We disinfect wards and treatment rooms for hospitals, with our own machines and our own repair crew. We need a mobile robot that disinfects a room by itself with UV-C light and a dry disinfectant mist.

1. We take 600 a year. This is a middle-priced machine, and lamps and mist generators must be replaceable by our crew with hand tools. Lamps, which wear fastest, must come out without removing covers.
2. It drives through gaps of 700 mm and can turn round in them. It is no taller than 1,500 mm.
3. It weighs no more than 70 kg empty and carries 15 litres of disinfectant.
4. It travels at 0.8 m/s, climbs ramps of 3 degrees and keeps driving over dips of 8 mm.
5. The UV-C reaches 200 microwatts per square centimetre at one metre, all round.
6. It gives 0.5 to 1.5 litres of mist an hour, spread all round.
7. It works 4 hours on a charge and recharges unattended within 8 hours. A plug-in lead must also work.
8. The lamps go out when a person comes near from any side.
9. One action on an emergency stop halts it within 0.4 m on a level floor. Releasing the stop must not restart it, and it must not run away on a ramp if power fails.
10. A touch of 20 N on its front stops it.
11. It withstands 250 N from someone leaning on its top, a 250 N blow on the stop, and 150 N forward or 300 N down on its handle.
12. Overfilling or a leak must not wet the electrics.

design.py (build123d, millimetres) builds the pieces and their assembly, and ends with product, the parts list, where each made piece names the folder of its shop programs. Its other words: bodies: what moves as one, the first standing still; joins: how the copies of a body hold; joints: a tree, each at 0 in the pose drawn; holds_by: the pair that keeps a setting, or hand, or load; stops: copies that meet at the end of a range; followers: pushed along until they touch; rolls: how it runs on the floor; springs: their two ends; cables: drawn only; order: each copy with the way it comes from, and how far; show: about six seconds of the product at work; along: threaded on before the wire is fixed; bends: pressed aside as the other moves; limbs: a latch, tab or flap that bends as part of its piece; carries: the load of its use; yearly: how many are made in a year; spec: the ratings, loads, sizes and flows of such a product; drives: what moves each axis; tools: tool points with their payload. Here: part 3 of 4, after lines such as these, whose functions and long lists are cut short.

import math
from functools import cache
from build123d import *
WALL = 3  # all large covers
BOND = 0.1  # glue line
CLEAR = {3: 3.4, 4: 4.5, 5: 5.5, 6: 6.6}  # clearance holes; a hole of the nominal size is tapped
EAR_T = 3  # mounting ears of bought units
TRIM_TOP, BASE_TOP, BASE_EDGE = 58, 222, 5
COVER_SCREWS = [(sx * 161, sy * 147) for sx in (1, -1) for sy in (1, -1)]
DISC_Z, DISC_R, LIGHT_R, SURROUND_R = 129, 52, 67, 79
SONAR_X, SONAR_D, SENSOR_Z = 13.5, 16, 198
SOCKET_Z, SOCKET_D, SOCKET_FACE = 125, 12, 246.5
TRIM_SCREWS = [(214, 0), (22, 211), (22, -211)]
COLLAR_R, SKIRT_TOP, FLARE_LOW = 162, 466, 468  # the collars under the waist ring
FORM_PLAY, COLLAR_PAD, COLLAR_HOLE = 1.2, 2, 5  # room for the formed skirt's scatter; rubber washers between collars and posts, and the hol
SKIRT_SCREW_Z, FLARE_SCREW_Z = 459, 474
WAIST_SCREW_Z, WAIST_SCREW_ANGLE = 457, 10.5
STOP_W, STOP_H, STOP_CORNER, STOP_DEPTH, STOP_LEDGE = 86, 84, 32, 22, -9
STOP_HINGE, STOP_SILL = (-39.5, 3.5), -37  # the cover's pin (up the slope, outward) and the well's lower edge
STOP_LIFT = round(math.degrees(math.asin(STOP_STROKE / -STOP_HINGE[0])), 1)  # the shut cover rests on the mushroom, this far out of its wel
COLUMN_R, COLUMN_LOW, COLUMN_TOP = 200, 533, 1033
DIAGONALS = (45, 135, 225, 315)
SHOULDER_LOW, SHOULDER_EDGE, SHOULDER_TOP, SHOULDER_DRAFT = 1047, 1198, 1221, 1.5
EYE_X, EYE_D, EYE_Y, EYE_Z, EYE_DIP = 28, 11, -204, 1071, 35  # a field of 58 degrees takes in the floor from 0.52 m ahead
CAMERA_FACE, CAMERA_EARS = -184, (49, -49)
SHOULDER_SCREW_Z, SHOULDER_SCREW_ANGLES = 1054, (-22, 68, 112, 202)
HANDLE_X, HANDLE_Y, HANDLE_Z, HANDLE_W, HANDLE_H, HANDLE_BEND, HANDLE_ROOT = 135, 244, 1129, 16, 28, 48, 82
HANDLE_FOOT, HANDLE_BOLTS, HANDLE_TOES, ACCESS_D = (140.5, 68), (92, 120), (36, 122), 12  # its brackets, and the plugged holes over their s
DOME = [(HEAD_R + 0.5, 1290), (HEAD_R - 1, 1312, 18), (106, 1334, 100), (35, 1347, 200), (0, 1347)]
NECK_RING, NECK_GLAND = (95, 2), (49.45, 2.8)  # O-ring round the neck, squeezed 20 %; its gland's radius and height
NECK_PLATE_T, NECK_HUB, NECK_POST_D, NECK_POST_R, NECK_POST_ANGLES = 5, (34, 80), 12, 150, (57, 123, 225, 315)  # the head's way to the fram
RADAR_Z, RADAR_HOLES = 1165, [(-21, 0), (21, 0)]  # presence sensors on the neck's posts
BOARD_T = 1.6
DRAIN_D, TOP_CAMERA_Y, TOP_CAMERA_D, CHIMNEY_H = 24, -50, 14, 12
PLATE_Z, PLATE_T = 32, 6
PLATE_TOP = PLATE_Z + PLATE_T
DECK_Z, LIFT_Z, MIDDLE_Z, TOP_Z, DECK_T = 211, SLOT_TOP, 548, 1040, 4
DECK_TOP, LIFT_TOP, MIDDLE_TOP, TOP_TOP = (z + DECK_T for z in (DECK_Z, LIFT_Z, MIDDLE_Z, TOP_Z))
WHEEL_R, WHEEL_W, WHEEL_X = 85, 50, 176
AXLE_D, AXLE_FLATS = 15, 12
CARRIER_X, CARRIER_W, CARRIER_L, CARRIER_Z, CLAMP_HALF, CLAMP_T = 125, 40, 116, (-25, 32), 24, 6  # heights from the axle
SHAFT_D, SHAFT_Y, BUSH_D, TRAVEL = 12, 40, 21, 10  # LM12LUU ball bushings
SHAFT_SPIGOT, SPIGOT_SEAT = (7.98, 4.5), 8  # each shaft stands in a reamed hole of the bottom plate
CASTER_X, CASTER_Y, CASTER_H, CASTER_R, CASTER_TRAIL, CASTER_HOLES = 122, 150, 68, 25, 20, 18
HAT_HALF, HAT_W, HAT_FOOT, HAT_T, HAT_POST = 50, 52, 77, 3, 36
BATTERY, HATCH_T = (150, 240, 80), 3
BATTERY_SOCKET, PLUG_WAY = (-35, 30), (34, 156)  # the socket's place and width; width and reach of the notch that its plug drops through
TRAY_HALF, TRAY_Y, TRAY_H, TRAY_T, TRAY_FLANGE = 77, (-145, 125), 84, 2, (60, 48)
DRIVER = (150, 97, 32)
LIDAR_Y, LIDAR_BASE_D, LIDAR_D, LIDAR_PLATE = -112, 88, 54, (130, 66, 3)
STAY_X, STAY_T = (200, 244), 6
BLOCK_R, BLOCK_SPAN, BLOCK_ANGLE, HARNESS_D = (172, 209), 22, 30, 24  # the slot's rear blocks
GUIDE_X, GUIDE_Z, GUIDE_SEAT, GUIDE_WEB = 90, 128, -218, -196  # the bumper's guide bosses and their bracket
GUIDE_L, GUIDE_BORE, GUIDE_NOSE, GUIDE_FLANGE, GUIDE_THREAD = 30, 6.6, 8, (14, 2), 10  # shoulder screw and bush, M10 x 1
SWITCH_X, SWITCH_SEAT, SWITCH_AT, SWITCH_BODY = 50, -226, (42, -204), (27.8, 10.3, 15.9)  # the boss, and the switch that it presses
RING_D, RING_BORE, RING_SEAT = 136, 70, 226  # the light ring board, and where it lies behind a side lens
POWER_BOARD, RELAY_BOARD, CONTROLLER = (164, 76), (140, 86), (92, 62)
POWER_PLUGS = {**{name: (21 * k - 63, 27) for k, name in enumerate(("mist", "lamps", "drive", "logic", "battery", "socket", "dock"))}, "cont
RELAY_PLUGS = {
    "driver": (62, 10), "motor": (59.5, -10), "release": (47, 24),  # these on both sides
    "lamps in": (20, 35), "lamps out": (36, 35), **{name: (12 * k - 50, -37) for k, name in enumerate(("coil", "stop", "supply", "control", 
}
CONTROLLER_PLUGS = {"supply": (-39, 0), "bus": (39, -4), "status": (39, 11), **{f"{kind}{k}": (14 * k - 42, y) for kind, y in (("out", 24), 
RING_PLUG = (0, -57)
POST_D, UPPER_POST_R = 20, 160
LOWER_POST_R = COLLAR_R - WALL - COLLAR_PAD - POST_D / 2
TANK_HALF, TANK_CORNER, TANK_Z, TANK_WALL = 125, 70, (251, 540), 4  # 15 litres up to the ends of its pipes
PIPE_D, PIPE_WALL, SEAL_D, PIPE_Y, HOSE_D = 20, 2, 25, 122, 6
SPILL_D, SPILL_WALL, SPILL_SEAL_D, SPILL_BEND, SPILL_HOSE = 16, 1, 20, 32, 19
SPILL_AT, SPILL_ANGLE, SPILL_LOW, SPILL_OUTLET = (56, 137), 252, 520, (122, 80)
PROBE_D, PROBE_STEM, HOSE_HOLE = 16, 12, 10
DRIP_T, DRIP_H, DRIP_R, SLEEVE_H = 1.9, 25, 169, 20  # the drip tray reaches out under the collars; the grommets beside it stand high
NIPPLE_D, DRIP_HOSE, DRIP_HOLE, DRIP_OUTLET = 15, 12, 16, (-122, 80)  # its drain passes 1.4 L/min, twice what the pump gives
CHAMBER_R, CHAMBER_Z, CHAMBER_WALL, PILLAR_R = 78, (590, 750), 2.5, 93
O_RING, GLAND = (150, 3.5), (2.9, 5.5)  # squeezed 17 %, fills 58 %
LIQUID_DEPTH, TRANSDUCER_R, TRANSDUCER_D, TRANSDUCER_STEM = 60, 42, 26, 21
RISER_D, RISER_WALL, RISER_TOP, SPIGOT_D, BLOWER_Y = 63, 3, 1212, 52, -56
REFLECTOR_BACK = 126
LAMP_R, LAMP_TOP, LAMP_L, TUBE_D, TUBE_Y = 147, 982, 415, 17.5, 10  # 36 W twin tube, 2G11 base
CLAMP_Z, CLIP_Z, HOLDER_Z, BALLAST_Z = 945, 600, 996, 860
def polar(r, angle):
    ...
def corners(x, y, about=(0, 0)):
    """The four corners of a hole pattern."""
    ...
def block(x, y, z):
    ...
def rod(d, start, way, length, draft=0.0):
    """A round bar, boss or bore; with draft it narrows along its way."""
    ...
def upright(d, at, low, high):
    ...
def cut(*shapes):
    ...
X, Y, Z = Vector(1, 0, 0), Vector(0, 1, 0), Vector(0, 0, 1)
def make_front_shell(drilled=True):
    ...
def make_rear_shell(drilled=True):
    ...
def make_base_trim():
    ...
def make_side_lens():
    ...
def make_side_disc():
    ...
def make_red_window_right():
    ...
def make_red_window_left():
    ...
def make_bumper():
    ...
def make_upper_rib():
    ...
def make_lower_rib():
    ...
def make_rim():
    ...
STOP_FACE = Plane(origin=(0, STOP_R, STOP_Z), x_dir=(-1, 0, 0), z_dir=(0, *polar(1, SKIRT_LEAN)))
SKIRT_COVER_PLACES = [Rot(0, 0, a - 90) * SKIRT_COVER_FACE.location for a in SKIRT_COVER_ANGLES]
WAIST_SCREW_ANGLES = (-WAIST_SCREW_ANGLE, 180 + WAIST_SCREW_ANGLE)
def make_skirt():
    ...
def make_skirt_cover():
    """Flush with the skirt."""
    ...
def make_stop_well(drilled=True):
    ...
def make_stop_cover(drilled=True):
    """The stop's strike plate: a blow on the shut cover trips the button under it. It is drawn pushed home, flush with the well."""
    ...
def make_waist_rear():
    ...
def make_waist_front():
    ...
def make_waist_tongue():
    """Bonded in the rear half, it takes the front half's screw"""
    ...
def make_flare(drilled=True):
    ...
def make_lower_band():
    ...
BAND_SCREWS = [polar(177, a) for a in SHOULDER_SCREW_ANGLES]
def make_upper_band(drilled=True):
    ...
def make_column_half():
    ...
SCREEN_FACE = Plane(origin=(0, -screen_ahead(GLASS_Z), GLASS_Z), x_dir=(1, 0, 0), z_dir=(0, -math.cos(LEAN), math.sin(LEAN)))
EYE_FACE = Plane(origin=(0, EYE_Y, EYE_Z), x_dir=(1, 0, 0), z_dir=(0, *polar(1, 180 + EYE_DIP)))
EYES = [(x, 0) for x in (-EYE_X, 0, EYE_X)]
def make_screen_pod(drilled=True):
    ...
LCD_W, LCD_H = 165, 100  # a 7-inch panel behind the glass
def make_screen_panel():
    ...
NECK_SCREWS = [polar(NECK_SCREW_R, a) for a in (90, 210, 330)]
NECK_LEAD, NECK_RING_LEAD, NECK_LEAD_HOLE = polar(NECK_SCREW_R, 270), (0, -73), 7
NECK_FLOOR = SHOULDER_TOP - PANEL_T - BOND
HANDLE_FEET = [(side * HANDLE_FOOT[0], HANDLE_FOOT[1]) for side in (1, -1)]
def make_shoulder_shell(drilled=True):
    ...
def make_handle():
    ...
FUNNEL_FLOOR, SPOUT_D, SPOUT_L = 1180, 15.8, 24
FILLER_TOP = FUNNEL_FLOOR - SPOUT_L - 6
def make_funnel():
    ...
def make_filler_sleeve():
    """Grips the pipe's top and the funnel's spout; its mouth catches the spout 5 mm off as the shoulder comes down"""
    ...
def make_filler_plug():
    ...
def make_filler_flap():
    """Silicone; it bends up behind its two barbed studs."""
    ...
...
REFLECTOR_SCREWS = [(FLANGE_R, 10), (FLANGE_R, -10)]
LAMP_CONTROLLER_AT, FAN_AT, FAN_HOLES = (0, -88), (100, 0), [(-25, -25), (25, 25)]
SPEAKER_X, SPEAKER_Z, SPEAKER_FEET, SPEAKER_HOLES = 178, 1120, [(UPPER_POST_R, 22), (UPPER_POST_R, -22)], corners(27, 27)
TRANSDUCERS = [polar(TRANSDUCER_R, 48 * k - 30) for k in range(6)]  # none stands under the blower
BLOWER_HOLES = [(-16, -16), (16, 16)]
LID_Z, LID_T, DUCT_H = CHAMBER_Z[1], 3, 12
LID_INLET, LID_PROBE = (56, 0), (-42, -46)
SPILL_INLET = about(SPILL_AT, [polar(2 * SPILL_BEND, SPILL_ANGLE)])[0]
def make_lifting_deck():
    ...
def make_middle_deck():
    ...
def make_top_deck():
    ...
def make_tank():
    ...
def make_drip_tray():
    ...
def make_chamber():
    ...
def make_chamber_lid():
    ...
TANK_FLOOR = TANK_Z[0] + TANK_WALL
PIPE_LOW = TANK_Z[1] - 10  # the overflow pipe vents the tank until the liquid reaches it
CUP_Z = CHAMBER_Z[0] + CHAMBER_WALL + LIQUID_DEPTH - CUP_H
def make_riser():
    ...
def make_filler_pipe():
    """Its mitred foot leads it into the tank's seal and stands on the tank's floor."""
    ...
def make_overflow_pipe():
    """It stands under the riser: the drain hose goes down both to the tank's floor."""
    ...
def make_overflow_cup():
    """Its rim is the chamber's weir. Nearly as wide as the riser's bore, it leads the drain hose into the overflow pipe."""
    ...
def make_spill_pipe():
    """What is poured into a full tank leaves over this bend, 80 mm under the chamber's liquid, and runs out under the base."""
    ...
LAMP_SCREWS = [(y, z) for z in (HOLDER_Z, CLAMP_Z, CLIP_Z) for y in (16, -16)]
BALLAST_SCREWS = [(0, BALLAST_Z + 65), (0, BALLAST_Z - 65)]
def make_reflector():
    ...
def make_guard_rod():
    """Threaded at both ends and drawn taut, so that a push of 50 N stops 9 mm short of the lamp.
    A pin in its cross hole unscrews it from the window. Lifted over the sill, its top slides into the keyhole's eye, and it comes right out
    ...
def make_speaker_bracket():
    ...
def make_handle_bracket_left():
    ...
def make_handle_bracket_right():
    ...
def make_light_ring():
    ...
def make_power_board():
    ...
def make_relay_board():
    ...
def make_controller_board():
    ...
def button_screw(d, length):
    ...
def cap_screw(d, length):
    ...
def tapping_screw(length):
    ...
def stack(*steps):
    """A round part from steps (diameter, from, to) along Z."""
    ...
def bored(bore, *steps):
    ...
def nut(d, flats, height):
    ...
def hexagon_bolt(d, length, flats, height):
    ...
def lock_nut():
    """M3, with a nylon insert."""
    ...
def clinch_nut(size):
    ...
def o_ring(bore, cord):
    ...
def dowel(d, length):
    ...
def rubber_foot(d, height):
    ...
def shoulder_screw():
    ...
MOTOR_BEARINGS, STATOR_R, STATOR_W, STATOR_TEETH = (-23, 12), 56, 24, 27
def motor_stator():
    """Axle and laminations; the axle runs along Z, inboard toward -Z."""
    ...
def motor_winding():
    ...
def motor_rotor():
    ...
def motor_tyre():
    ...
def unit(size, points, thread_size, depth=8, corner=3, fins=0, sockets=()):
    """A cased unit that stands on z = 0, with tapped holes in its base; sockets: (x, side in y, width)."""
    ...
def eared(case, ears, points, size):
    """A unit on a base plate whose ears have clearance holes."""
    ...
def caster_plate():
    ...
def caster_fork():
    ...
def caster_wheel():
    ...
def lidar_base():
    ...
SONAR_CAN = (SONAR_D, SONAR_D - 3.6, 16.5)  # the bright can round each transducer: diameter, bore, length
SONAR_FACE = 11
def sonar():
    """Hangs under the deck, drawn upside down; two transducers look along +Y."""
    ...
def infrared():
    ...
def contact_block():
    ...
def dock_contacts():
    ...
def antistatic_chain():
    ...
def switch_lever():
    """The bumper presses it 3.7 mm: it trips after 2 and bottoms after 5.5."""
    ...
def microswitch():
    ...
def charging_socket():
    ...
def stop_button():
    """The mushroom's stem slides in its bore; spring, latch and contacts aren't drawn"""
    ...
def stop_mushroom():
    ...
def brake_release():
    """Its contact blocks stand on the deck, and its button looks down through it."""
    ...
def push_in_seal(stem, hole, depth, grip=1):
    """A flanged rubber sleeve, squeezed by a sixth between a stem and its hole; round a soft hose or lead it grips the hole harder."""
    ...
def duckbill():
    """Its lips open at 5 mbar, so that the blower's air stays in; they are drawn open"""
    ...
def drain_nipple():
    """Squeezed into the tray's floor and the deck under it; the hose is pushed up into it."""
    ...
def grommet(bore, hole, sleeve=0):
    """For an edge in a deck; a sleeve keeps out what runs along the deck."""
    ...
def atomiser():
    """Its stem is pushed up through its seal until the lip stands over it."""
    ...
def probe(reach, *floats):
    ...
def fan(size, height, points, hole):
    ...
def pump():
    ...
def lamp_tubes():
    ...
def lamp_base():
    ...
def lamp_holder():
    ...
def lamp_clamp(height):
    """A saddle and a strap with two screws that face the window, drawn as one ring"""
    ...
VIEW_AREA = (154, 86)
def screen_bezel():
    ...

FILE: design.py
def screen_module():
    with BuildPart() as module:
        with BuildSketch():
            Rectangle(*VIEW_AREA)
        extrude(amount=1.3)
        add([block((-LCD_W / 2, LCD_W / 2), (-LCD_H / 2, LCD_H / 2), (-4.5, 0)), block((-60, 60), (-35, 40), (-18, -4.5))])
    return module.part


CAMERA_BODY = (20, 44)  # from the chin's skin to its front and its back


def stereo_camera():
    """Looks down between two upright ears; drawn in place."""
    with BuildPart() as camera:
        add(EYE_FACE * block((-42, 42), (-9, 9), (-CAMERA_BODY[1], -CAMERA_BODY[0])))
        add([EYE_FACE * upright(EYE_D - 0.8, p, -CAMERA_BODY[0], -2.5) for p in EYES])
        add([block(sorted((side * 41, side * 55)), (CAMERA_FACE, CAMERA_FACE + EAR_T), (EYE_Z - 6, EYE_Z + 20)) for side in (1, -1)])
        cut(*(rod(CLEAR[3], (x, CAMERA_FACE - 1, EYE_Z), Y, 5) for x in CAMERA_EARS))
    return camera.part


def speaker():
    with BuildPart() as piece:
        add([unit((66, 66, 6), SPEAKER_HOLES, 3, corner=6), rod(56, (0, 0, 6), Z, 8, 55), stack((34, 6, 20))])
        cut(rod(54, (0, 0, 0), Z, 7, 68))
    return piece.part


# ---------------------------------------------------------------- Where each copy stands

HERE, HALF_TURN, FLIP = Location(), Rot(0, 0, 180), Rot(180, 0, 0)
BOTH = [HERE, HALF_TURN]
QUARTERS = [Rot(0, 0, a) for a in DIAGONALS]


def on(z, points):
    return [Pos(x, y, z) for x, y in points]


def under(z, points):
    return [Pos(x, y, z) * FLIP for x, y in points]


def facing(point, way, x_dir=None):
    return Plane(origin=point, z_dir=way, x_dir=x_dir).location


def outward(r, z, angles):
    return [facing((*polar(r, a), z), (*polar(1, a), 0)) for a in angles]


def around(turns, places):
    return [turn * place for turn in turns for place in places]


TRAY_TOP = PLATE_TOP + TRAY_H + TRAY_T
BOARD_Z, TOP_BOARD_Z = TRAY_TOP - TRAY_T + STANDOFF_H, TOP_Z + 10
HUB = facing((WHEEL_X, 0, WHEEL_R), X, Y)
CARRIER = Pos(CARRIER_X, 0, WHEEL_R)
BUSHES = [(0, SHAFT_Y), (0, -SHAFT_Y)]
HATS = [Pos(*c) * Rot(0, 0, a) for c, a in zip(CASTERS, HAT_ANGLES)]
SIDE_RING = facing((RING_SEAT - BOARD_T, 0, DISC_Z), X, -Y)
SLOT_RING = Pos(0, LIDAR_Y, LIFT_Z - 0.5) * FLIP
BASE_BOARD_HOLES = about(RELAY_AT, RELAY_HOLES) + about(CONTROLLER_AT, CONTROLLER_HOLES)
TOP_BOARD_HOLES = about(LAMP_CONTROLLER_AT, CONTROLLER_HOLES)
GUIDES = [facing((side * GUIDE_X, GUIDE_SEAT, GUIDE_Z), Y) for side in (1, -1)]
SWITCHES = [facing((side * SWITCH_AT[0], SWITCH_AT[1], GUIDE_Z), -Y, X * side) for side in (1, -1)]
LAMP = Pos(LAMP_R, 0, LAMP_TOP)
FLOOR_TOP = CHAMBER_Z[0] + CHAMBER_WALL
STOP, POWER = STOP_FACE.location, POWER_FACE.location
STOP_SEAT = STOP * Pos(0, 0, 2.5 - STOP_DEPTH)
STOP_COVER = STOP * Pos(0, *STOP_HINGE) * Rot(STOP_LIFT, 0, 0) * Pos(0, *STOP_HINGE).inverse()
SPILL = Pos(*SPILL_AT) * Rot(0, 0, SPILL_ANGLE)
COVER_PADS = [(90, -60), (-90, -60), (95, 95), (-95, 95)]
TANK_PADS = [polar(60, a) for a in DIAGONALS]
SPEAKER = facing((SPEAKER_X - 2, 0, SPEAKER_Z), -X, Y)
NECK_TURNS = [Rot(0, 0, a) for a in NECK_POST_ANGLES]
RADAR = facing((NECK_POST_R + NECK_POST_D / 2, 0, RADAR_Z), X, Z)
CASTER_SCREWS = on_hats(corners(CASTER_HOLES, CASTER_HOLES))

PLACES = {
    "Caster bracket": [hat * Pos(0, 0, PLATE_TOP) for hat in HATS],
    "Caster plate": [hat * Pos(0, 0, CASTER_H - 3) for hat in HATS],
    "Caster fork": on(0, CASTERS),
    "Caster wheel": [facing((x, y + CASTER_TRAIL, CASTER_R), X) for x, y in CASTERS],
    "Caster nut": on(HAT_TOP, CASTER_SCREWS),
    "Caster screw": under(CASTER_H - 3, CASTER_SCREWS),
    "Caster bracket screw": on(PLATE_TOP + HAT_T, on_hats(HAT_HOLES)),
    "Base post": on(HAT_TOP, BASE_POSTS),
    "Base post screw": under(CASTER_H, BASE_POSTS),
    "Guide shaft": around(BOTH, on(PLATE_TOP - SHAFT_SPIGOT[1], about((CARRIER_X, 0), BUSHES))),
    "Rebound buffer": around(BOTH, on(PLATE_TOP, about((CARRIER_X, 0), BUSHES))),
    "Shaft washer": under(PLATE_Z, SHAFTS),
    "Shaft screw": under(PLATE_Z - 1.6, SHAFTS),
    "Wheel carrier": around(BOTH, [CARRIER]),
    "Ball bushing": around(BOTH, [CARRIER * p for p in on(CARRIER_Z[0], BUSHES)]),
    "Spring washer": around(BOTH, [CARRIER * p for p in on(CARRIER_Z[1], BUSHES)]),
    "Wheel spring": around(BOTH, on(SPRING_SEAT, about((CARRIER_X, 0), BUSHES))),
    "Axle cap": around(BOTH, [CARRIER * Pos(0, 0, -AXLE_FLATS / 2 - CLAMP_T)]),
    "Axle screw": around(BOTH, [CARRIER * p for p in under(-AXLE_FLATS / 2 - CLAMP_T, CLAMP_SCREWS)]),
    **{f"Hub motor {part}": around(BOTH, [HUB]) for part in ("stator", "winding", "encoder", "rotor", "magnets", "tyre")},
    "Hub motor bearing": around(BOTH, [HUB * Pos(0, 0, z) for z in MOTOR_BEARINGS]),
    "Battery screw": under(PLATE_Z - HATCH_T, BATTERY_HOLES),
    "Hatch screw": under(PLATE_Z - HATCH_T, HATCH_SCREWS),
    "Tray screw": on(PLATE_TOP + TRAY_T, TRAY_SCREWS),
    "Driver screw": under(TRAY_TOP - TRAY_T, about(DRIVER_AT, DRIVER_HOLES)),
    "Tray standoff": on(TRAY_TOP - TRAY_T, BASE_BOARD_HOLES) + around([POWER], on(-STANDOFF_H, POWER_HOLES)),
    "Deck standoff": on(TOP_Z, TOP_BOARD_HOLES),
    "Controller board": [Pos(*CONTROLLER_AT, BOARD_Z), Pos(*LAMP_CONTROLLER_AT, TOP_BOARD_Z)],
    "Board screw": on(BOARD_Z + BOARD_T, BASE_BOARD_HOLES) + around([POWER], on(BOARD_T, POWER_HOLES)) + on(TOP_BOARD_Z + BOARD_T, TOP_BOARD_HOLES),
    "Contactor screw": under(PLATE_Z, about(CONTACTOR_AT, CONTACTOR_HOLES)),
    "Contact block screw": under(PLATE_Z - 12, about(CONTACT_AT, CONTACT_HOLES)),
    **{name: BOTH for name in ("Base trim", "Side lens", "Side disc", "Red window right", "Red window left", "Waist tongue", "Column half", "Speaker bracket")},
    "Trim screw": around(BOTH, on(PLATE_TOP + WALL, TRIM_SCREWS)),
    "Light ring": [*around(BOTH, [SIDE_RING]), SLOT_RING, Pos(0, 0, NECK_FLOOR)],
    "Side ring screw": around(BOTH, [SIDE_RING * p for p in under(0, RING_HOLES)]),
    "Slot ring washer": on(LIFT_Z - 0.5, SLOT_RING_SCREWS),
    "Slot ring screw": under(LIFT_Z - 0.5 - BOARD_T, SLOT_RING_SCREWS),
    "Buffer post": on(BUFFER_LOW, BUFFERS),
    "Bump stop": on(BUFFER_LOW, BUFFERS),
    "Deck screw": on(DECK_TOP, BUFFERS + SHAFTS),
    "Hanger screw": under(DECK_Z - EAR_T, HANGER_SCREWS),
    "Lidar screw": under(DECK_Z - LIDAR_PLATE[2], about((0, LIDAR_Y), LIDAR_HOLES)),
    "Trim stay": around(BOTH, [Pos(0, 0, DECK_Z - STAY_T)]),
    "Stay screw": under(DECK_Z - STAY_T, STAY_SCREWS),
    "Block nut": under(DECK_Z, BLOCK_SCREWS),
    "Harness grommet": under(DECK_Z, HARNESS) + on(TOP_TOP, HATCHES),
    "Sleeve grommet": on(LIFT_TOP, HARNESS + [SPILL_WAY]) + on(MIDDLE_TOP, RISER_WAYS),
    "Drip grommet": under(DECK_Z, [DRIP_WAY]) + on(PLATE_TOP, [DRIP_OUTLET]),
    "Lead grommet": under(DECK_Z, [SLOT_LEAD]) + on(PLATE_TOP, [CONTACT_LEAD]),
    "Ultrasonic can": [facing((SONAR_AT[0] + side * SONAR_X, SONAR_AT[1] - SONAR_FACE, SENSOR_Z), -Y) for side in (1, -1)],
    "Infrared sensor": [Rot(0, 0, side * IR_ANGLE) * Pos(0, -IR_R, DECK_Z) * FLIP for side in (1, -1)],
    "Sensor screw": under(DECK_Z - EAR_T, about(SONAR_AT, SONAR_HOLES) + IR_SCREWS),
    "Bumper insert": GUIDES,
    "Bumper washer": GUIDES,
    "Bumper guide": [g * Pos(0, 0, 1) for g in GUIDES],
    "Bumper spring": [g * Pos(0, 0, 1) for g in GUIDES],
    "Bumper bush": [g * Pos(0, 0, GUIDE_WEB - GUIDE_SEAT) for g in GUIDES],
    "Bush nut": [g * Pos(0, 0, GUIDE_WEB + 3 - GUIDE_SEAT) for g in GUIDES],
    "Bracket grommet": [facing(p, -Y) for p in BRACKET_LEADS],
    "Bumper switch": SWITCHES,
    "Bumper switch lever": SWITCHES,
    "Switch screw": on(SWITCH_SHELF + SWITCH_BODY[1], SWITCH_SCREWS),
    "Cover pad": under(DECK_TOP, COVER_PADS),
    "Cover washer": on(BASE_TOP, COVER_SCREWS),
    "Cover screw": on(BASE_TOP + 1, COVER_SCREWS),
    "Slot post": on(DECK_TOP, [p for p in BASE_POSTS if p[1] < 0]),

    "Slot block": [Rot(0, 0, a) * Pos(0, 0, DECK_TOP) for a in BLOCK_ANGLES],
    "Tie screw": on(LIFT_TOP, BASE_POSTS),
    "Block screw": on(LIFT_TOP, BLOCK_SCREWS),
    "Lower post": around(QUARTERS, [Pos(LOWER_POST_R, 0, LIFT_TOP)]),
    "Lower post screw": under(LIFT_Z, LOWER_POSTS) + on(MIDDLE_TOP, LOWER_POSTS),
    "Upper post": on(MIDDLE_TOP, UPPER_POSTS),
    "Upper post screw": under(MIDDLE_Z, UPPER_POSTS) + on(TOP_TOP, UPPER_POSTS),
    "Skirt cover": SKIRT_COVER_PLACES,
    "Collar washer": [place for z in (SKIRT_SCREW_Z, FLARE_SCREW_Z) for place in outward(LOWER_POST_R + POST_D / 2, z, DIAGONALS)],
    "Collar screw": [place for z in (SKIRT_SCREW_Z, FLARE_SCREW_Z) for place in outward(COLLAR_R + 0.2, z, DIAGONALS)],
    "Waist screw": outward(169.7, WAIST_SCREW_Z, WAIST_SCREW_ANGLES),
    "Pipe seal": on(TANK_Z[1], [(0, 0), (0, PIPE_Y)]) + [Pos(0, PIPE_Y, TOP_TOP)],
    "Hose grommet": under(DECK_Z, [SPILL_WAY]) + on(MIDDLE_TOP, [SUCTION_AT, PROBE_AT]),
    "Tank pad": on(MIDDLE_Z, TANK_PADS),
    "Chamber pillar": on(MIDDLE_TOP, PILLARS),
    "Pillar screw": under(MIDDLE_Z, PILLARS),
    "Pump screw": on(MIDDLE_TOP + EAR_T, about(PUMP_AT, PUMP_HOLES)),
    "Hose seal": [Pos(*SUCTION_AT, TANK_Z[1]), Pos(*LID_INLET, LID_Z + LID_T)],
    "Lid screw": on(LID_Z + LID_T, PILLARS),
    "Transducer": on(CHAMBER_Z[0], TRANSDUCERS),
    "Transducer seal": under(CHAMBER_Z[0], TRANSDUCERS),
    "Blower screw": on(LID_Z + LID_T + DUCT_H + 20, about((0, BLOWER_Y), BLOWER_HOLES)),
    "Reflector": QUARTERS,
    "Reflector dowel": around(QUARTERS, [Pos(FLANGE_R, 0, MIDDLE_Z)]),
    "Reflector nut": around(QUARTERS, under(TOP_Z - 1, REFLECTOR_SCREWS)),
    "Reflector screw": around(QUARTERS, on(TOP_TOP, REFLECTOR_SCREWS)),
    **{name: around(QUARTERS, [LAMP]) for name in ("UV lamp", "UV lamp base", "Lamp holder")},
    "Lamp clamp": around(QUARTERS, [Pos(LAMP_R, 0, CLAMP_Z)]),
    "Lamp clip": around(QUARTERS, [Pos(LAMP_R, 0, CLIP_Z)]),
    "Lamp screw": around(QUARTERS, [facing((REFLECTOR_BACK - 1, *p), -X) for p in LAMP_SCREWS]),
    "Ballast": around(QUARTERS, [facing((REFLECTOR_BACK - 1, 0, BALLAST_Z), -X, Z)]),
    "Ballast screw": around(QUARTERS, [facing((REFLECTOR_BACK, *p), X) for p in BALLAST_SCREWS]),
    "Guard rod": on(MIDDLE_Z, RODS),
    "Rod nut": on(TOP_TOP, RODS),
    "Band screw": on(SHOULDER_LOW, BAND_SCREWS),
    "Fan screw": on(TOP_TOP + 15, about(FAN_AT, FAN_HOLES)),
    "Speaker bracket screw": around(BOTH, on(TOP_TOP + 2, SPEAKER_FEET)),
    "Speaker": around(BOTH, [SPEAKER]),
    "Speaker screw": around(BOTH, [SPEAKER * p for p in under(-2, SPEAKER_HOLES)]),
    "Handle bracket nut": under(TOP_Z, HANDLE_FEET),
    "Handle bracket screw": on(TOP_TOP + 3, HANDLE_FEET),
    "Access plug": on(SHOULDER_TOP - 1.2, HANDLE_FEET),
    "Handle screw": [facing((side * (HANDLE_X - HANDLE_W / 2 - 3), y, HANDLE_Z), X * -side) for side in (1, -1) for y in HANDLE_BOLTS],
    "Camera screw": [facing((x, CAMERA_FACE + EAR_T, EYE_Z), Y) for x in CAMERA_EARS],
    "Shoulder screw": outward(COLUMN_R - 0.02, SHOULDER_SCREW_Z, SHOULDER_SCREW_ANGLES),
    "Neck screw": under(NECK_PLATE_Z, NECK_SCREWS),
    "Neck post": around(NECK_TURNS, under(NECK_PLATE_Z, [(NECK_POST_R, 0)])),
    "Neck post screw": under(TOP_Z, NECK_POSTS),
    "Presence sensor": around(NECK_TURNS, [RADAR]),
    "Presence sensor screw": around(NECK_TURNS, [RADAR * p for p in on(EAR_T, RADAR_HOLES)]),
    "Nozzle": NOZZLE_PLACES,
}


def copies(name, shape):
    return [place * shape for place in PLACES[name]]


if __name__ == "__main__":
    assembly = Compound(children=[
        HERE * make_bottom_plate(),  # Bottom plate-1
        HERE * make_rim(),  # Rim-1
        *copies("Caster bracket", make_caster_bracket()),  # Caster bracket
        *copies("Caster plate", caster_plate()),  # Caster plate
        *copies("Caster nut", clinch_nut(5)),  # Caster nut
        *copies("Caster fork", caster_fork()),  # Caster fork
        *copies("Caster wheel", caster_wheel()),  # Caster wheel
        *copies("Caster screw", button_screw(5, 8)),  # Caster screw
        *copies("Caster bracket screw", button_screw(5, 8)),  # Caster bracket screw
        *copies("Base post", make_base_post()),  # Base post
        *copies("Base post screw", button_screw(6, 16)),  # Base post screw
        *copies("Guide shaft", make_guide_shaft()),  # Guide shaft
        *copies("Shaft washer", tube(12, 6.4, 1.6)),  # Shaft washer
        *copies("Shaft screw", button_screw(6, 16)),  # Shaft screw
        *copies("Rebound buffer", make_rebound_buffer()),  # Rebound buffer
        *copies("Wheel carrier", make_wheel_carrier()),  # Wheel carrier
        *copies("Ball bushing", tube(BUSH_D, SHAFT_D + 0.04, CARRIER_Z[1] - CARRIER_Z[0])),  # Ball bushing
        *copies("Spring washer", tube(24, 13, 2.5)),  # Spring washer
        *copies("Wheel spring", make_wheel_spring()),  # Wheel spring
        *copies("Axle cap", make_axle_cap()),  # Axle cap
        *copies("Axle screw", cap_screw(5, 16)),  # Axle screw
        *copies("Hub motor stator", motor_stator()),  # Hub motor stator
        *copies("Hub motor winding", motor_winding()),  # Hub motor winding
        *copies("Hub motor encoder", bored(30, (60, 2, 7))),  # Hub motor encoder
        *copies("Hub motor bearing", tube(32, AXLE_D, 9)),  # Hub motor bearing
        *copies("Hub motor rotor", motor_rotor()),  # Hub motor rotor
        *copies("Hub motor magnets", bored(2 * STATOR_R + 1.2, (126, -STATOR_W / 2, STATOR_W / 2))),  # Hub motor magnets
        *copies("Hub motor tyre", motor_tyre()),  # Hub motor tyre
        Pos(0, 0, PLATE_Z) * unit(BATTERY, BATTERY_HOLES, 5, corner=8, sockets=[(BATTERY_SOCKET[0], 1, BATTERY_SOCKET[1])]),  # Battery-1
        *copies("Battery screw", button_screw(5, 10)),  # Battery screw
        Pos(0, 0, PLATE_Z - HATCH_T) * make_battery_hatch(),  # Battery hatch-1
        *copies("Hatch screw", button_screw(5, 8)),  # Hatch screw
        Pos(0, 0, PLATE_TOP) * make_electronics_tray(),  # Electronics tray-1
        *copies("Tray screw", button_screw(5, 8)),  # Tray screw
        *copies("Tray standoff", tube(4.2, 3, STANDOFF_H)),  # Tray standoff
        Pos(*DRIVER_AT, TRAY_TOP) * unit(DRIVER, DRIVER_HOLES, 4, fins=12, sockets=[(-45, -1, 30), (0, -1, 24), (21, -1, 10), (45, -1, 30)]),  # Wheel driver-1
        *copies("Driver screw", button_screw(4, 8)),  # Driver screw
        POWER * make_power_board(),  # Power board-1
        Pos(*RELAY_AT, BOARD_Z) * make_relay_board(),  # Relay board-1
        *copies("Controller board", make_controller_board()),  # Controller board
        *copies("Board screw", button_screw(3, 6)),  # Board screw
        Pos(*CONTACTOR_AT, PLATE_TOP) * unit((50, 40, 52), CONTACTOR_HOLES, 4, corner=8),  # Contactor-1
        *copies("Contactor screw", button_screw(4, 12)),  # Contactor screw
        Pos(*CONTACT_AT, PLATE_Z) * FLIP * contact_block(),  # Contact block-1
        Pos(*CONTACT_AT, PLATE_Z) * FLIP * dock_contacts(),  # Dock contact-1
        *copies("Contact block screw", button_screw(4, 16)),  # Contact block screw
        Pos(*CHAIN_AT, PLATE_Z) * FLIP * antistatic_chain(),  # Antistatic chain-1
        Pos(*CHAIN_AT, PLATE_Z - 1) * FLIP * button_screw(4, 6),  # Chain screw-1
        *copies("Base trim", make_base_trim()),  # Base trim
        *copies("Trim screw", button_screw(4, 8)),  # Trim screw
        *copies("Side lens", make_side_lens()),  # Side lens
        *copies("Side disc", make_side_disc()),  # Side disc
        *copies("Light ring", make_light_ring()),  # Light ring
        *copies("Side ring screw", tapping_screw(9.5)),  # Side ring screw
        HERE * make_base_deck(),  # Base deck-1
        *copies("Buffer post", make_buffer_post()),  # Buffer post
        *copies("Bump stop", rubber_foot(12, 4)),  # Bump stop
        *copies("Deck screw", button_screw(6, 16)),  # Deck screw
        Pos(*COMPUTER_AT, DECK_Z) * FLIP * eared(unit((120, 100, 38), [], 4, fins=12, sockets=[(-36, 1, 16), (-12, 1, 14), (10, 1, 14), (36, 1, 18)]), (148, 84), COMPUTER_HOLES, 4),  # Computer-1
        Pos(*CONVERTERS_AT[0], DECK_Z) * FLIP * eared(unit((74, 52, 32), [], 4, fins=8), (74, 74), CONVERTER_HOLES, 4),  # Converter 12 V-1
        Pos(*CONVERTERS_AT[1], DECK_Z) * FLIP * eared(unit((74, 52, 32), [], 4, fins=8), (74, 74), CONVERTER_HOLES, 4),  # Converter 24 V-1
        *copies("Hanger screw", button_screw(4, 8)),  # Hanger screw
        Pos(0, LIDAR_Y, DECK_Z - LIDAR_PLATE[2]) * make_lidar_plate(),  # Lidar plate-1
        *copies("Trim stay", make_trim_stay()),  # Trim stay
        *copies("Stay screw", button_screw(4, 10)),  # Stay screw
        *copies("Block nut", clinch_nut(5)),  # Block nut
        *copies("Harness grommet", grommet(20.5, HARNESS_D)),  # Harness grommet
        *copies("Sleeve grommet", grommet(20.5, HARNESS_D, SLEEVE_H)),  # Sleeve grommet
        *copies("Drip grommet", grommet(DRIP_HOSE + 0.5, DRIP_HOLE)),  # Drip grommet
        *copies("Lead grommet", grommet(6.5, HOSE_HOLE)),  # Lead grommet
        Pos(0, LIDAR_Y, DECK_Z) * lidar_base(),  # Lidar base-1
        Pos(0, LIDAR_Y, DECK_Z) * stack((LIDAR_D, 13, 31)),  # Lidar head-1
        *copies("Lidar screw", button_screw(3, 8)),  # Lidar screw
        Pos(*SONAR_AT, DECK_Z) * FLIP * sonar(),  # Ultrasonic sensor-1
        *copies("Ultrasonic can", tube(*SONAR_CAN)),  # Ultrasonic can
        *copies("Infrared sensor", infrared()),  # Infrared sensor
        *copies("Sensor screw", button_screw(3, 6)),  # Sensor screw
        HERE * make_bumper_bracket(),  # Bumper bracket-1
        HERE * make_bumper(),  # Bumper-1
        HERE * make_upper_rib(),  # Upper rib-1
        HERE * make_lower_rib(),  # Lower rib-1
        *copies("Bumper insert", bored(5, (6, -7, 0))),  # Bumper insert
        *copies("Bumper washer", tube(10, 5.3, 1)),  # Bumper washer
        *copies("Bumper guide", shoulder_screw()),  # Bumper guide
        *copies("Bumper spring", make_bumper_spring()),  # Bumper spring
        *copies("Bumper bush", make_bumper_bush()),  # Bumper bush
        *copies("Bush nut", nut(GUIDE_THREAD, 16, 5)),  # Bush nut
        *copies("Bracket grommet", grommet(12.5, BRACKET_LEAD_HOLE)),  # Bracket grommet
        *copies("Bumper switch", microswitch()),  # Bumper switch
        *copies("Bumper switch lever", switch_lever()),  # Bumper switch lever
        *copies("Switch screw", cap_screw(3, 14)),  # Switch screw
        HERE * make_front_shell(),  # Front shell-1
        HALF_TURN * make_rear_shell(),  # Rear shell-1
        *copies("Red window right", make_red_window_right()),  # Red window right
        *copies("Red window left", make_red_window_left()),  # Red window left
        facing((0, SOCKET_FACE, SOCKET_Z), Y, X) * charging_socket(),  # Charging socket-1
        facing((0, SOCKET_FACE - 3, SOCKET_Z), -Y, X) * nut(12, 18, 6),  # Socket nut-1
        HERE * make_base_cover(),  # Base cover-1
        *copies("Cover pad", rubber_foot(12, 4)),  # Cover pad
        *copies("Cover washer", tube(12, 4.3, 1)),  # Cover washer
        *copies("Cover screw", hexagon_bolt(4, 12, 7, 2.8)),  # Cover screw
        *copies("Slot post", make_slot_post()),  # Slot post
        *copies("Slot block", make_slot_block()),  # Slot block
        HERE * make_lifting_deck(),  # Lifting deck-1
        *copies("Tie screw", cap_screw(6, 50)),  # Tie screw
        *copies("Block screw", cap_screw(5, 40)),  # Block screw
        *copies("Slot ring washer", tube(7, 3.2, 0.5)),  # Slot ring washer
        *copies("Slot ring screw", button_screw(3, 5)),  # Slot ring screw
        Pos(*POWER_BUTTON_AT, LIFT_Z) * FLIP * stack((18, 0, 2), (12, 2, 3), (16, -12, 0), (14, -26, -12)),  # Power button-1
        Pos(*RELEASE_AT, LIFT_TOP) * brake_release(),  # Brake release-1
        Pos(*RELEASE_AT, LIFT_Z) * FLIP * nut(22, 26, 2.5),  # Brake release nut-1
        *copies("Lower post", make_lower_post()),  # Lower post
        *copies("Lower post screw", button_screw(6, 16)),  # Lower post screw
        Pos(0, 0, LIFT_TOP + BOND) * make_drip_tray(),  # Drip tray-1
        Pos(*DRIP_WAY, LIFT_TOP + BOND + DRIP_T) * drain_nipple(),  # Drip nipple-1
        HERE * make_tank(),  # Tank-1
        *copies("Pipe seal", push_in_seal(PIPE_D, SEAL_D, 8)),  # Pipe seal
        Pos(*PROBE_AT, TANK_Z[1]) * probe(280, 275, 33),  # Tank level switch-1
        Pos(*PROBE_AT, TANK_Z[1]) * push_in_seal(PROBE_STEM, PROBE_D, 6),  # Tank switch seal-1
        HERE * make_skirt(),  # Skirt-1
        *copies("Skirt cover", make_skirt_cover()),  # Skirt cover
        HERE * make_flare(),  # Flare-1
        *copies("Collar washer", tube(11, 4, COLLAR_PAD + 0.4)),  # Collar washer
        *copies("Collar screw", button_screw(4, 12)),  # Collar screw
        HERE * make_waist_front(),  # Waist front-1
        HERE * make_waist_rear(),  # Waist rear-1
        *copies("Waist tongue", make_waist_tongue()),  # Waist tongue
        *copies("Waist screw", tapping_screw(13)),  # Waist screw
        STOP * make_stop_well(),  # Stop well-1
        STOP_COVER * make_stop_cover(),  # Stop cover-1
        STOP * facing((-12, *STOP_HINGE), X) * dowel(2, 24),  # Stop cover pin-1
        STOP_SEAT * stop_button(),  # Emergency stop button-1
        STOP_SEAT * stop_mushroom(),  # Emergency stop mushroom-1
        STOP * Pos(0, 0, -STOP_DEPTH - 5) * nut(22, 27, 5),  # Stop button nut-1
        HERE * make_middle_deck(),  # Middle deck-1
        *copies("Tank pad", rubber_foot(20, 8)),  # Tank pad
        *copies("Hose grommet", grommet(20.5, HARNESS_D)),  # Hose grommet
        SPILL * make_spill_pipe(),  # Spill pipe-1
        Pos(*SPILL_INLET, TANK_Z[1]) * push_in_seal(SPILL_D, SPILL_SEAL_D, 8),  # Spill seal-1
        Pos(*SPILL_OUTLET, PLATE_TOP) * duckbill(),  # Spill valve-1
        *copies("Upper post", make_upper_post()),  # Upper post
        *copies("Upper post screw", button_screw(6, 16)),  # Upper post screw
        *copies("Chamber pillar", make_chamber_pillar()),  # Chamber pillar
        *copies("Pillar screw", button_screw(4, 10)),  # Pillar screw
        Pos(*PUMP_AT, MIDDLE_TOP) * pump(),  # Pump-1
        *copies("Pump screw", button_screw(4, 8)),  # Pump screw
        *copies("Hose seal", push_in_seal(HOSE_D, HOSE_HOLE, 5, grip=2.5)),  # Hose seal
        HERE * make_chamber(),  # Chamber-1
        *copies("Transducer", atomiser()),  # Transducer
        *copies("Transducer seal", push_in_seal(TRANSDUCER_STEM, TRANSDUCER_D, 6)),  # Transducer seal
        Pos(0, 0, PIPE_LOW) * make_overflow_pipe(),  # Overflow pipe-1
        Pos(0, 0, CUP_Z) * make_overflow_cup(),  # Overflow cup-1
        Pos(0, 0, LID_Z - GLAND[1] + O_RING[1] / 2) * o_ring(*O_RING),  # Chamber O-ring-1
        Pos(0, 0, LID_Z) * make_chamber_lid(),  # Chamber lid-1
        *copies("Lid screw", button_screw(4, 12)),  # Lid screw
        Pos(*LID_PROBE, LID_Z + LID_T) * probe(120, 115),  # Chamber level switch-1
        Pos(*LID_PROBE, LID_Z + LID_T) * push_in_seal(PROBE_STEM, PROBE_D, 6),  # Chamber switch seal-1
        Pos(0, BLOWER_Y, LID_Z + LID_T + DUCT_H) * fan(40, 20, BLOWER_HOLES, 3.2),  # Mist blower-1
        *copies("Blower screw", tapping_screw(32)),  # Blower screw
        Pos(0, 0, LID_Z + LID_T) * make_riser(),  # Riser-1
        Pos(0, 0, RISER_TOP) * push_in_seal(SPIGOT_D, RISER_D - 2 * RISER_WALL, 8),  # Riser seal-1
        Pos(0, PIPE_Y, TANK_FLOOR) * make_filler_pipe(),  # Filler pipe-1
        Pos(0, PIPE_Y, FILLER_TOP) * make_filler_sleeve(),  # Filler sleeve-1
        *copies("Reflector", make_reflector()),  # Reflector
        *copies("Reflector dowel", dowel(4, 10)),  # Reflector dowel
        *copies("Reflector nut", clinch_nut(4)),  # Reflector nut
        *copies("Reflector screw", button_screw(4, 8)),  # Reflector screw
        *copies("UV lamp", lamp_tubes()),  # UV lamp
        *copies("UV lamp base", lamp_base()),  # UV lamp base
        *copies("Lamp holder", lamp_holder()),  # Lamp holder
        *copies("Lamp clamp", lamp_clamp(12)),  # Lamp clamp
        *copies("Lamp clip", lamp_clamp(7)),  # Lamp clip
        *copies("Lamp screw", button_screw(4, 10)),  # Lamp screw
        *copies("Ballast", unit((150, 42, 28), [(65, 0), (-65, 0)], 4)),  # Ballast
        *copies("Ballast screw", button_screw(4, 6)),  # Ballast screw
        HERE * make_top_deck(),  # Top deck-1
        *copies("Deck standoff", tube(4.2, 3, 10)),  # Deck standoff
        *copies("Neck post", make_neck_post()),  # Neck post
        *copies("Neck post screw", button_screw(6, 16)),  # Neck post screw
        *copies("Presence sensor", eared(unit((30, 24, 12), [], 3), (50, 10), RADAR_HOLES, 3)),  # Presence sensor
        *copies("Presence sensor screw", button_screw(3, 8)),  # Presence sensor screw
        *copies("Guard rod", make_guard_rod()),  # Guard rod
        *copies("Rod nut", lock_nut()),  # Rod nut
        HERE * make_lower_band(),  # Lower band-1
        *copies("Column half", make_column_half()),  # Column half
        HERE * make_upper_band(),  # Upper band-1
        *copies("Band screw", button_screw(4, 8)),  # Band screw
        Pos(*FAN_AT, TOP_TOP) * fan(60, 15, FAN_HOLES, CLEAR[4]),  # Cooling fan-1
        *copies("Fan screw", button_screw(4, 20)),  # Fan screw
        *copies("Speaker bracket", make_speaker_bracket()),  # Speaker bracket
        *copies("Speaker bracket screw", button_screw(4, 6)),  # Speaker bracket screw
        *copies("Speaker", speaker()),  # Speaker
        *copies("Speaker screw", button_screw(3, 6)),  # Speaker screw
        Pos(0, 0, TOP_TOP) * make_handle_bracket_left(),  # Handle bracket left-1
        Pos(0, 0, TOP_TOP) * make_handle_bracket_right(),  # Handle bracket right-1
        *copies("Handle bracket nut", clinch_nut(5)),  # Handle bracket nut
        *copies("Handle bracket screw", button_screw(5, 10)),  # Handle bracket screw
        *copies("Access plug", stack((ACCESS_D + 0.4, -4, 0), (ACCESS_D + 2.5, 0, 0.8))),  # Access plug
        Pos(0, 0, HANDLE_Z) * make_handle(),  # Handle-1
        *copies("Handle screw", cap_screw(6, 16)),  # Handle screw
        HERE * stereo_camera(),  # Stereo camera-1
        *copies("Camera screw", tapping_screw(9.5)),  # Camera screw
        HERE * make_shoulder_shell(),  # Shoulder shell-1
        *copies("Shoulder screw", tapping_screw(9.5)),  # Shoulder screw
        HERE * make_screen_pod(),  # Screen pod-1
        HERE * make_screen_panel(),  # Screen panel-1

        SCREEN_FACE.location * screen_bezel(),  # Touchscreen bezel-1
        SCREEN_FACE.location * screen_module(),  # Touchscreen-1
        HERE * make_funnel(),  # Funnel-1
        Pos(0, PIPE_Y, FUNNEL_FLOOR + 2) * make_filler_plug(),  # Filler plug-1
        HERE * make_filler_flap(),  # Filler flap-1
        HERE * make_neck_diffuser(),  # Neck diffuser-1
        HERE * make_head_bowl(),  # Head bowl-1
        Pos(0, 0, NECK_LOW + NECK_GLAND[1] / 2) * o_ring(*NECK_RING),  # Neck O-ring-1
        Pos(*NECK_RING_LEAD, NECK_FLOOR - WALL) * FLIP * push_in_seal(3, 5, WALL, grip=2.5),  # Ring lead seal-1
        HERE * make_neck_plate(),  # Neck plate-1
        Pos(*NECK_LEAD, NECK_PLATE_Z) * FLIP * grommet(4, NECK_LEAD_HOLE),  # Neck grommet-1
        *copies("Neck screw", tapping_screw(19)),  # Neck screw
        HERE * make_head_band(),  # Head band-1
        HERE * make_head_top(),  # Head top-1
        HERE * make_head_cap(),  # Head cap-1
        *copies("Nozzle", make_nozzle()),  # Nozzle
        Pos(0, 0, DOME[-1][1]) * make_drain_plug(),  # Drain plug-1
        Pos(*NECK_LEAD, NECK_LOW + CHIMNEY_H) * push_in_seal(3, 5, 4, grip=2.5),  # Camera lead seal-1
        Pos(0, TOP_CAMERA_Y, DOME[-1][1] - 2) * stack((TOP_CAMERA_D, -20, 0)),  # Top camera-1
    ])


# ---------------------------------------------------------------- Cables and hoses


def cable(d, *points, finish="black rubber", end_on="frame"):
    spots = [Vector(p) for p in points]
    ways = [(b - a).normalized() for a, b in zip(spots, spots[1:])]
    ways = [ways[0], *((a + b).normalized() for a, b in zip(ways, ways[1:])), ways[-1]]
    bodies = ["frame"] * (len(spots) - 1) + [end_on]
    return {"d": d, "finish": finish, "through": [[body, [round(c, 2) for c in p], [round(c, 3) for c in w]] for body, p, w in zip(bodies, spots, ways)]}


def at(r, angle, z):
    return (*polar(r, angle), z)


def plug(centre, local, z, rise):
    """A cable's end in an upright plug, and the point where it has left it."""
    x, y = about(centre, [local])[0]
    return [(x, y, z + BOARD_T + 6), (x, y, z + BOARD_T + rise)]


def power(name):
    return [POWER_FACE.from_local_coords((*POWER_PLUGS[name], BOARD_T + rise)) for rise in (6, 16)]


def relay_plug(name, s=1):
    x, y = RELAY_PLUGS[name]
    return plug(RELAY_AT, (s * x, y), BOARD_Z, 16)


def edge_plug(name, s):
    """A cable's end in a plug at the relay board's side, and the point where it has left it."""
    return [(s * (RELAY_BOARD[0] / 2 + out), RELAY_AT[1] + RELAY_PLUGS[name][1], BOARD_Z + BOARD_T + 3) for out in (-4, 10)]


def driver_socket(x):
    return [(x, DRIVER_AT[1] - DRIVER[1] / 2 + depth, TRAY_TOP + DRIVER[2] / 2) for depth in (-4, 6)]


def slack(centre, r, start, turn, low, high):
    """One loose turn of a lead, from an angle, anticlockwise if turn is 1."""
    return [(*about(centre, [polar(r, start + turn * 60 * k)])[0], low + (high - low) * k / 6) for k in range(7)]


def base_plug(name):
    return plug(CONTROLLER_AT, CONTROLLER_PLUGS[name], BOARD_Z, 18)


def top_plug(name):
    return plug(LAMP_CONTROLLER_AT, CONTROLLER_PLUGS[name], TOP_BOARD_Z, 18)


def front_loop(name, x):
    """From a plug of the base controller, down the bay ahead of the tray and up to a hole in the bumper's bracket."""
    start = base_plug(name)
    return [*start, ((start[0][0] + x) / 2, -146, 161), *((x, y, z) for y, z in ((-158, 148), (-158, 72), (-170, 60), (-182, 72), (-180, 154), (GUIDE_WEB + 2, BRACKET_LEAD_Z)))]


def trunk(side, lane):
    """One of five lanes from beside the tray, through a slot block and past the tank, into the column."""
    dx, dy = polar(6.5, 72 * lane)
    x, y = HARNESS[0]
    way = [(125, 88, 168), (x - 10, y, 180), (x, y, DECK_Z - 4), (x, y, LIFT_TOP + SLEEVE_H - 4), (x, y, LIFT_TOP + SLEEVE_H + 6), at(170, 28, 340), at(149, 26, 420), at(148, 24, 480), (*RISER_WAYS[0], MIDDLE_Z - 8), (*RISER_WAYS[0], MIDDLE_TOP + 10), (*RISER_WAYS[0], MIDDLE_TOP + SLEEVE_H + 6)]
    return [(side * (x + dx), y + dy, z) for x, y, z in way]


def left_hatch(lane):
    """Up the column and through the top deck."""
    x, y = about(HATCHES[0], [polar(6, 72 * lane)])[0]
    return [(x - 14, y + 22, 660), (x - 6, y + 8, 780), (x, y, TOP_Z - 20), (x, y, TOP_TOP + 12)]


def front_hatch(lane):
    x, y = about(HATCHES[1], [polar(6, 60 * lane)])[0]
    return [(x + 6, y + 4, 930), (x, y, TOP_Z - 20), (x, y, TOP_TOP + 16)]


def to_top(lane, name):
    """From the column to a plug of the lamp controller."""
    end = top_plug(name)
    way = front_hatch(lane)
    return [*way, ((way[-1][0] + end[0][0]) / 2, (way[-1][1] + end[0][1]) / 2, TOP_TOP + 46 + 3 * lane), *end[::-1]]


def behind_screen(x):
    return [SCREEN_FACE.from_local_coords((x, 0, w)) for w in (-34, -18)]


def motor_leads(name, s):
    """The phases go by way of the relay board; the pairs of Hall sensors and encoder run on to the driver."""
    return [
        cable(6, *edge_plug("motor", s), (s * 95, -56, 126), (s * 93, -76, 104), (s * 87, -64, 78), (s * 86, -24, 82), (s * 92, -5, WHEEL_R), (s * 107, 0, WHEEL_R), end_on=f"{name} carrier"),
        cable(4, *edge_plug("driver", s), (s * 93, -11, 137), (s * 82, 7, 139), (s * 62, 9, 140), *driver_socket(s * 50), finish="red plastic"),
        cable(3, edge_plug("motor", s)[0], (s * 79, -40, 141), (s * 80, -16, 148), (s * 62, 0, 151), (s * 46, 10, 145), *driver_socket(s * 40)),
    ]


def side_light(s, name):
    z = DISC_Z - RING_PLUG[1]
    return cable(2.5, *base_plug(name), (s * 14 - 14, -89, 163), (s * 60, -90, 167), (s * 108, -78, 174), (s * 140, -54, 194), (s * 186, -8, 198), (s * 208, 0, 200), (s * 223, 0, 201), (s * (RING_SEAT + 3.5), 0, z + 10), (s * (RING_SEAT + 2), 0, z + 2))


def radar_lead(angle, turn, name, *way):
    """From under a presence sensor, round its post and over the top deck."""
    return cable(2.5, at(165, angle, RADAR_Z - 13), at(165, angle, 1126), at(156, angle + turn, 1096), at(130, angle + 1.3 * turn, 1078), *way, *top_plug(name)[::-1])


def ballast_link(a, b):
    turn = math.copysign(1, b - a)
    return cable(5, at(107, a + 5 * turn, BALLAST_LOW), at(105, a + 12 * turn, BALLAST_LOW - 19), at(101, (a + b) / 2, BALLAST_LOW - 29), at(105, b - 12 * turn, BALLAST_LOW - 19), at(107, b - 5 * turn, BALLAST_LOW))


STOP_BACK = [STOP_FACE.from_local_coords(p) for p in ((45, -4, -STOP_DEPTH - 15), (10, 0, -STOP_DEPTH - 19))]
COMPUTER_PORT = lambda x: [(x, COMPUTER_AT[1] - 45, 192), (x, COMPUTER_AT[1] - 62, 191)]
BALLAST_LOW, BATTERY_X = BALLAST_Z - 75, BATTERY_SOCKET[0]
CONTACTOR_TOP = lambda x, y: (CONTACTOR_AT[0] + x, CONTACTOR_AT[1] + y, PLATE_TOP + 52)
SOCKET_LOOP = [(50 + x, 210 - 3 * k, 142 + z) for k, (x, z) in enumerate(polar(44, 240 + 60 * k) for k in range(6))]
HOSE = "clear"

# Rails
#   48 V   battery, 30 A fuse, power board. The charger gives 3 A, at the dock contacts or the socket; each has a 5 A fuse and a 15 A diode.
#   48 V   behind the contactor: wheel driver 15 A, 24 V converter 7.5 A, and, behind the lamp relay too, four ballasts 7.5 A.
#   24 V   converter, 10 A: six atomisers.
#   12 V   converter, 10 A, fed through a 5 A fuse and switched on by the power button: computer, touchscreen, and the relay board and both
#          controller boards, each behind a resettable fuse.
#   5 V    USB: lidar from the computer, both cameras from the touchscreen. The controllers feed their own sensors.
# Each hub motor, with its Hall sensors and encoder, hangs on one channel of the wheel driver, which brakes and holds it.
# Stop: the button's first contact feeds a self-holding relay. Dropped, this cuts the lamps and pulls the driver's stop input, and the driver
#   driver's enable and opens the contactor; 0.1 s after that, without current, four brake relays part the motors from the driver and short their
#   windings. They do so with the power gone too: 280 N s/m, so that the robot creeps at 0.08 m/s at most on its 3 degrees. Releasing the button
#   starts nothing: the relay picks up again only on a reset pulse, after the stop is acknowledged on the touchscreen.
# Start: the self-holding relay charges the bus through 15 ohm (3.6 A, 26 ms); the timer closes the contactor 0.2 s later, on 17 A at most.
# Brake release: pressed, it opens the four shorts, and the robot is wheeled by its handle with 14 N; its fifth contact keeps the stop dropped.
# Base controller: outputs 1 run, 2 side rings, 3 slot ring, 4 reset, 5 lamp relay; inputs 1 and 5 infrared sensors, 2 both bumper switches
#   in series, 3 ultrasonic sensor, 4 the stop button's second contact; status: the contactor's mirror contact, and a charger present.
# Lamp controller: outputs to pump, blower and fan, neck ring, and the enable lines of ballasts and atomisers; inputs from the
#   chamber's float and the tank's two, for empty and full, and from the front and the rear pair of presence sensors, each pair in series.
#   The sensors look all round through the shoulder. The lamps burn only while both controllers allow it and no sensor sees a person.
# RS-485 joins computer, wheel driver and both controllers; Ethernet joins computer and touchscreen, which drives the speakers.
# The five leads into the shoulder each have a loose turn and a plug in line, so that it lifts 180 mm before they are parted; the battery's
#   lead lets the pack drop until its plug is under the bottom plate. The leads from the base deck to the tray have loops, and are plugged
#   with the deck 180 mm up; those to the power board are plugged from behind, where the socket's loop lets the rear shell stand off 260 mm.
# Leads are tied to posts and tray every 100 mm, and hoses clipped on their barbs; ties, clips and plug housings aren't drawn, and a hose ends at the tip of its barb
CABLES = [
    # Power
    cable(6, (BATTERY_X, 115, 72), (BATTERY_X, 136, 73), (BATTERY_X, 170, 80), (-42, 205, 88), (-44, 220, 116), (-32, 206, 148), (-22, 176, 158), *power("battery")[::-1], finish="red plastic"),
    cable(5, (0, SOCKET_FACE - 16, SOCKET_Z), (6, 217, SOCKET_Z - 5), *SOCKET_LOOP, (-10, 190, 128), (-34, 180, 140), (-42, 166, 156), *power("socket")[::-1], finish="red plastic"),
    cable(5, (*CONTACT_LEAD, PLATE_Z), (*CONTACT_LEAD, 48), (*CONTACT_LEAD, 76), (-16, 186, 106), (-54, 186, 128), (-64, 174, 152), *power("dock")[::-1], finish="red plastic"),
    cable(7, *power("contactor"), (13, 164, 109), CONTACTOR_TOP(0, 14), finish="red plastic"),
    cable(6, *power("drive"), (34, 172, 160), (72, 176, 160), (95, 152, 160), (92, 104, 162), (60, 70, 164), (22, 36, 167), (-12, 16, 169), (-22, -2, 157), (-9, 2, 143), *driver_socket(0), finish="red plastic"),
    cable(4, *power("logic"), (-8, 166, 163), (-30, 170, 168), (-68, 164, 170), (-80, 140, 180), (-74, 86, 184), (-56, 58, 186), (-52, 36, 188), finish="red plastic"),
    cable(5, *power("mist"), (68, 165, 168), (82, 160, 182), (80, 130, 186), (72, 84, 188), (56, 58, 190), (52, 36, 192), finish="red plastic"),
    cable(5, *power("lamps"), (50, 165, 154), (76, 166, 150), (91, 146, 148), (88, 100, 148), (84, 40, 158), (70, 17, 158), (44, 18, 162), (25, 10, 162), *relay_plug("lamps in")[::-1], finish="red plastic"),
    cable(6, *relay_plug("lamps out"), (42, 6, 164), (62, 32, 172), (96, 64, 171), *trunk(1, 0), (122, 26, 660), (106, 26, BALLAST_LOW - 43), at(106, 36, BALLAST_LOW - 17), at(107, 42, BALLAST_LOW), finish="red plastic"),
    *(ballast_link(a, b) for a, b in ((45, 135), (45, -45), (-45, -135))),
    *(cable(4, at(107, a, BALLAST_Z + 75), at(103, a, 965), at(104, a, 988), at(111, a, HOLDER_Z), at(REFLECTOR_BACK - 4, a, HOLDER_Z), finish="white plastic") for a in DIAGONALS),
    cable(6, (70, 36, 195), (77, 60, 191), (98, 80, 176), *trunk(1, 2), (122, 45, 600), (98, 34, 588), (76, 24, 566), (54, 17, 560), (*TRANSDUCERS[1], FLOOR_TOP - 20), finish="red plastic"),
    *(cable(3, (*a, FLOOR_TOP - 20), ((a[0] + b[0]) / 2, (a[1] + b[1]) / 2, FLOOR_TOP - 32), (*b, FLOOR_TOP - 20)) for a, b in zip(TRANSDUCERS, TRANSDUCERS[1:])),
    cable(4, (-76, 36, 200), (-81, 60, 197), (-100, 80, 176), *trunk(-1, 0)[:5], (-166, 108, 292), (-146, 138, 292), (-104, 178, 282), (-34, 212, 290), (-6, 216, 288), (*POWER_BUTTON_AT, LIFT_Z + 26)),
    cable(4, (-30, 36, 192), (-35, 66, 192), COMPUTER_PORT(-36)[0]),
    cable(4, (-56, -16, 198), (-53, -44, 199), *slack((-76, -92), 28, 0, -1, 198, 186), (-43, -108, 173), *base_plug("supply")[::-1]),
    cable(5, (-64, 36, 190), (-70, 62, 186), (-98, 78, 170), *trunk(-1, 1), *left_hatch(0), (-82, -34, 1092), (-52, -78, 1094), *top_plug("supply")[::-1]),
    cable(4, *top_plug("supply"), *slack((-66, -104), 27, 0, -1, 1090, 1112), (-30, -124, 1121), *behind_screen(-22)),
    cable(3, (-34, -16, 188), (-32, -34, 187), *slack((-58, -56), 28, 0, -1, 186, 177), (-27, -69, 166), *relay_plug("supply")[::-1]),
    # Drives and stop button
    *(lead for name, s in (("left", 1), ("right", -1)) for lead in motor_leads(name, s)),
    cable(4, *relay_plug("stop"), (-46, -63, 164), (-88, -20, 165), (-98, 56, 164), *trunk(-1, 2)[:5], (-148, 110, 302), (-100, 152, 318), *STOP_BACK),
    cable(2.5, *relay_plug("stop"), (-32, -90, 167), (4, -122, 168), *base_plug("in4")[::-1]),
    *(cable(2.5, *base_plug(name), (x, -80, 160), *relay_plug("control")[::-1]) for name, x in (("out1", -21), ("out4", 0), ("out5", 8))),
    cable(3, *relay_plug("coil"), (-62, -66, 160), (-92, -22, 157), (-95, 40, 150), (-94, 120, 126), (-88, 158, 112), (-60, 172, 104), (-18, 170, 104), (0, 161, 102), CONTACTOR_TOP(-12, 6)),
    cable(3, *relay_plug("enable"), (10, -60, 159), (9, -14, 154), (12, 8, 144), *driver_socket(21)),
    cable(2.5, *relay_plug("precharge"), (34, -70, 160), (84, -42, 158), (96, 30, 142), (93, 130, 126), (86, 160, 122), (71, 163, 121), *power("precharge")[::-1]),
    cable(7, (*about(RELEASE_AT, [(14, -4)])[0], LIFT_TOP + 36), (104, 183, 285), (142, 158, 292), (161, 124, 304), (166, 98, 300), *trunk(1, 4)[4::-1], (104, 54, 166), (84, 12, 172), (58, -6, 170), *relay_plug("release")[::-1]),
    cable(4, *relay_plug("release"), (36, -22, 162), (0, -28, 164), (-36, -22, 162), *relay_plug("release", -1)[::-1]),
    cable(2.5, *relay_plug("release"), (42, -28, 158), (18, -50, 165), (2, -66, 161), *relay_plug("interlock")[::-1]),
    cable(3, *base_plug("status"), (54, -92, 162), (100, -36, 164), (102, 60, 140), (99, 140, 116), (76, 170, 104), (46, 168, 104), (33, 160, 100), CONTACTOR_TOP(14, 6)),
    cable(2.5, *power("sense"), (-76, 164, 114), (-99, 148, 128), (-102, 40, 146), (-100, -50, 156), (-60, -98, 160), (-14, -104, 172), (28, -102, 168), *base_plug("status")[::-1]),
    # Data
    cable(3, *COMPUTER_PORT(10), (9, 62, 183), *slack((-20, 50), 28, 0, -1, 175, 166), (9, 42, 162), (10, 38, 156)),
    cable(3, *COMPUTER_PORT(14), (6, 56, 190), (0, 20, 192), (2, -26, 189), (30, -52, 190), *slack((70, -80), 24, 180, 1, 192, 180), (42, -104, 172), *base_plug("bus")[::-1]),
    cable(4, *COMPUTER_PORT(36), (16, 58, 200), (0, 30, 201), (8, -40, 196), (6, -84, 186), (4, LIDAR_Y, 196), (4, LIDAR_Y, DECK_Z)),
    cable(5, *COMPUTER_PORT(-12), (-40, 62, 176), (-96, 74, 166), *trunk(-1, 3), *left_hatch(2), *slack((-80, 34), 28, 180, -1, 1084, 1104), *slack((-80, 34), 28, 180, -1, 1104, 1124)[1:4], (-56, -24, 1121), (-52, -108, 1125), *behind_screen(-40)),
    cable(3, *base_plug("bus"), (32, -110, 166), (6, -98, 178), (-24, -82, 173), (-64, -50, 171), (-96, -20, 172), (-100, 56, 172), *trunk(-1, 4), *left_hatch(3), (-70, -44, 1106), (10, -84, 1104), *top_plug("bus")[::-1]),
    # Sensors and lights of the base
    *(cable(2.5, *front_loop("in2", s * SWITCH_AT[0]), (s * SWITCH_AT[0], -207, 158), (s * SWITCH_AT[0], -208, SWITCH_SHELF + SWITCH_BODY[1])) for s in (-1, 1)),
    cable(3, *front_loop("in3", 0), (0, -204, 182), (0, SONAR_AT[1] + SONAR_FACE, 198)),
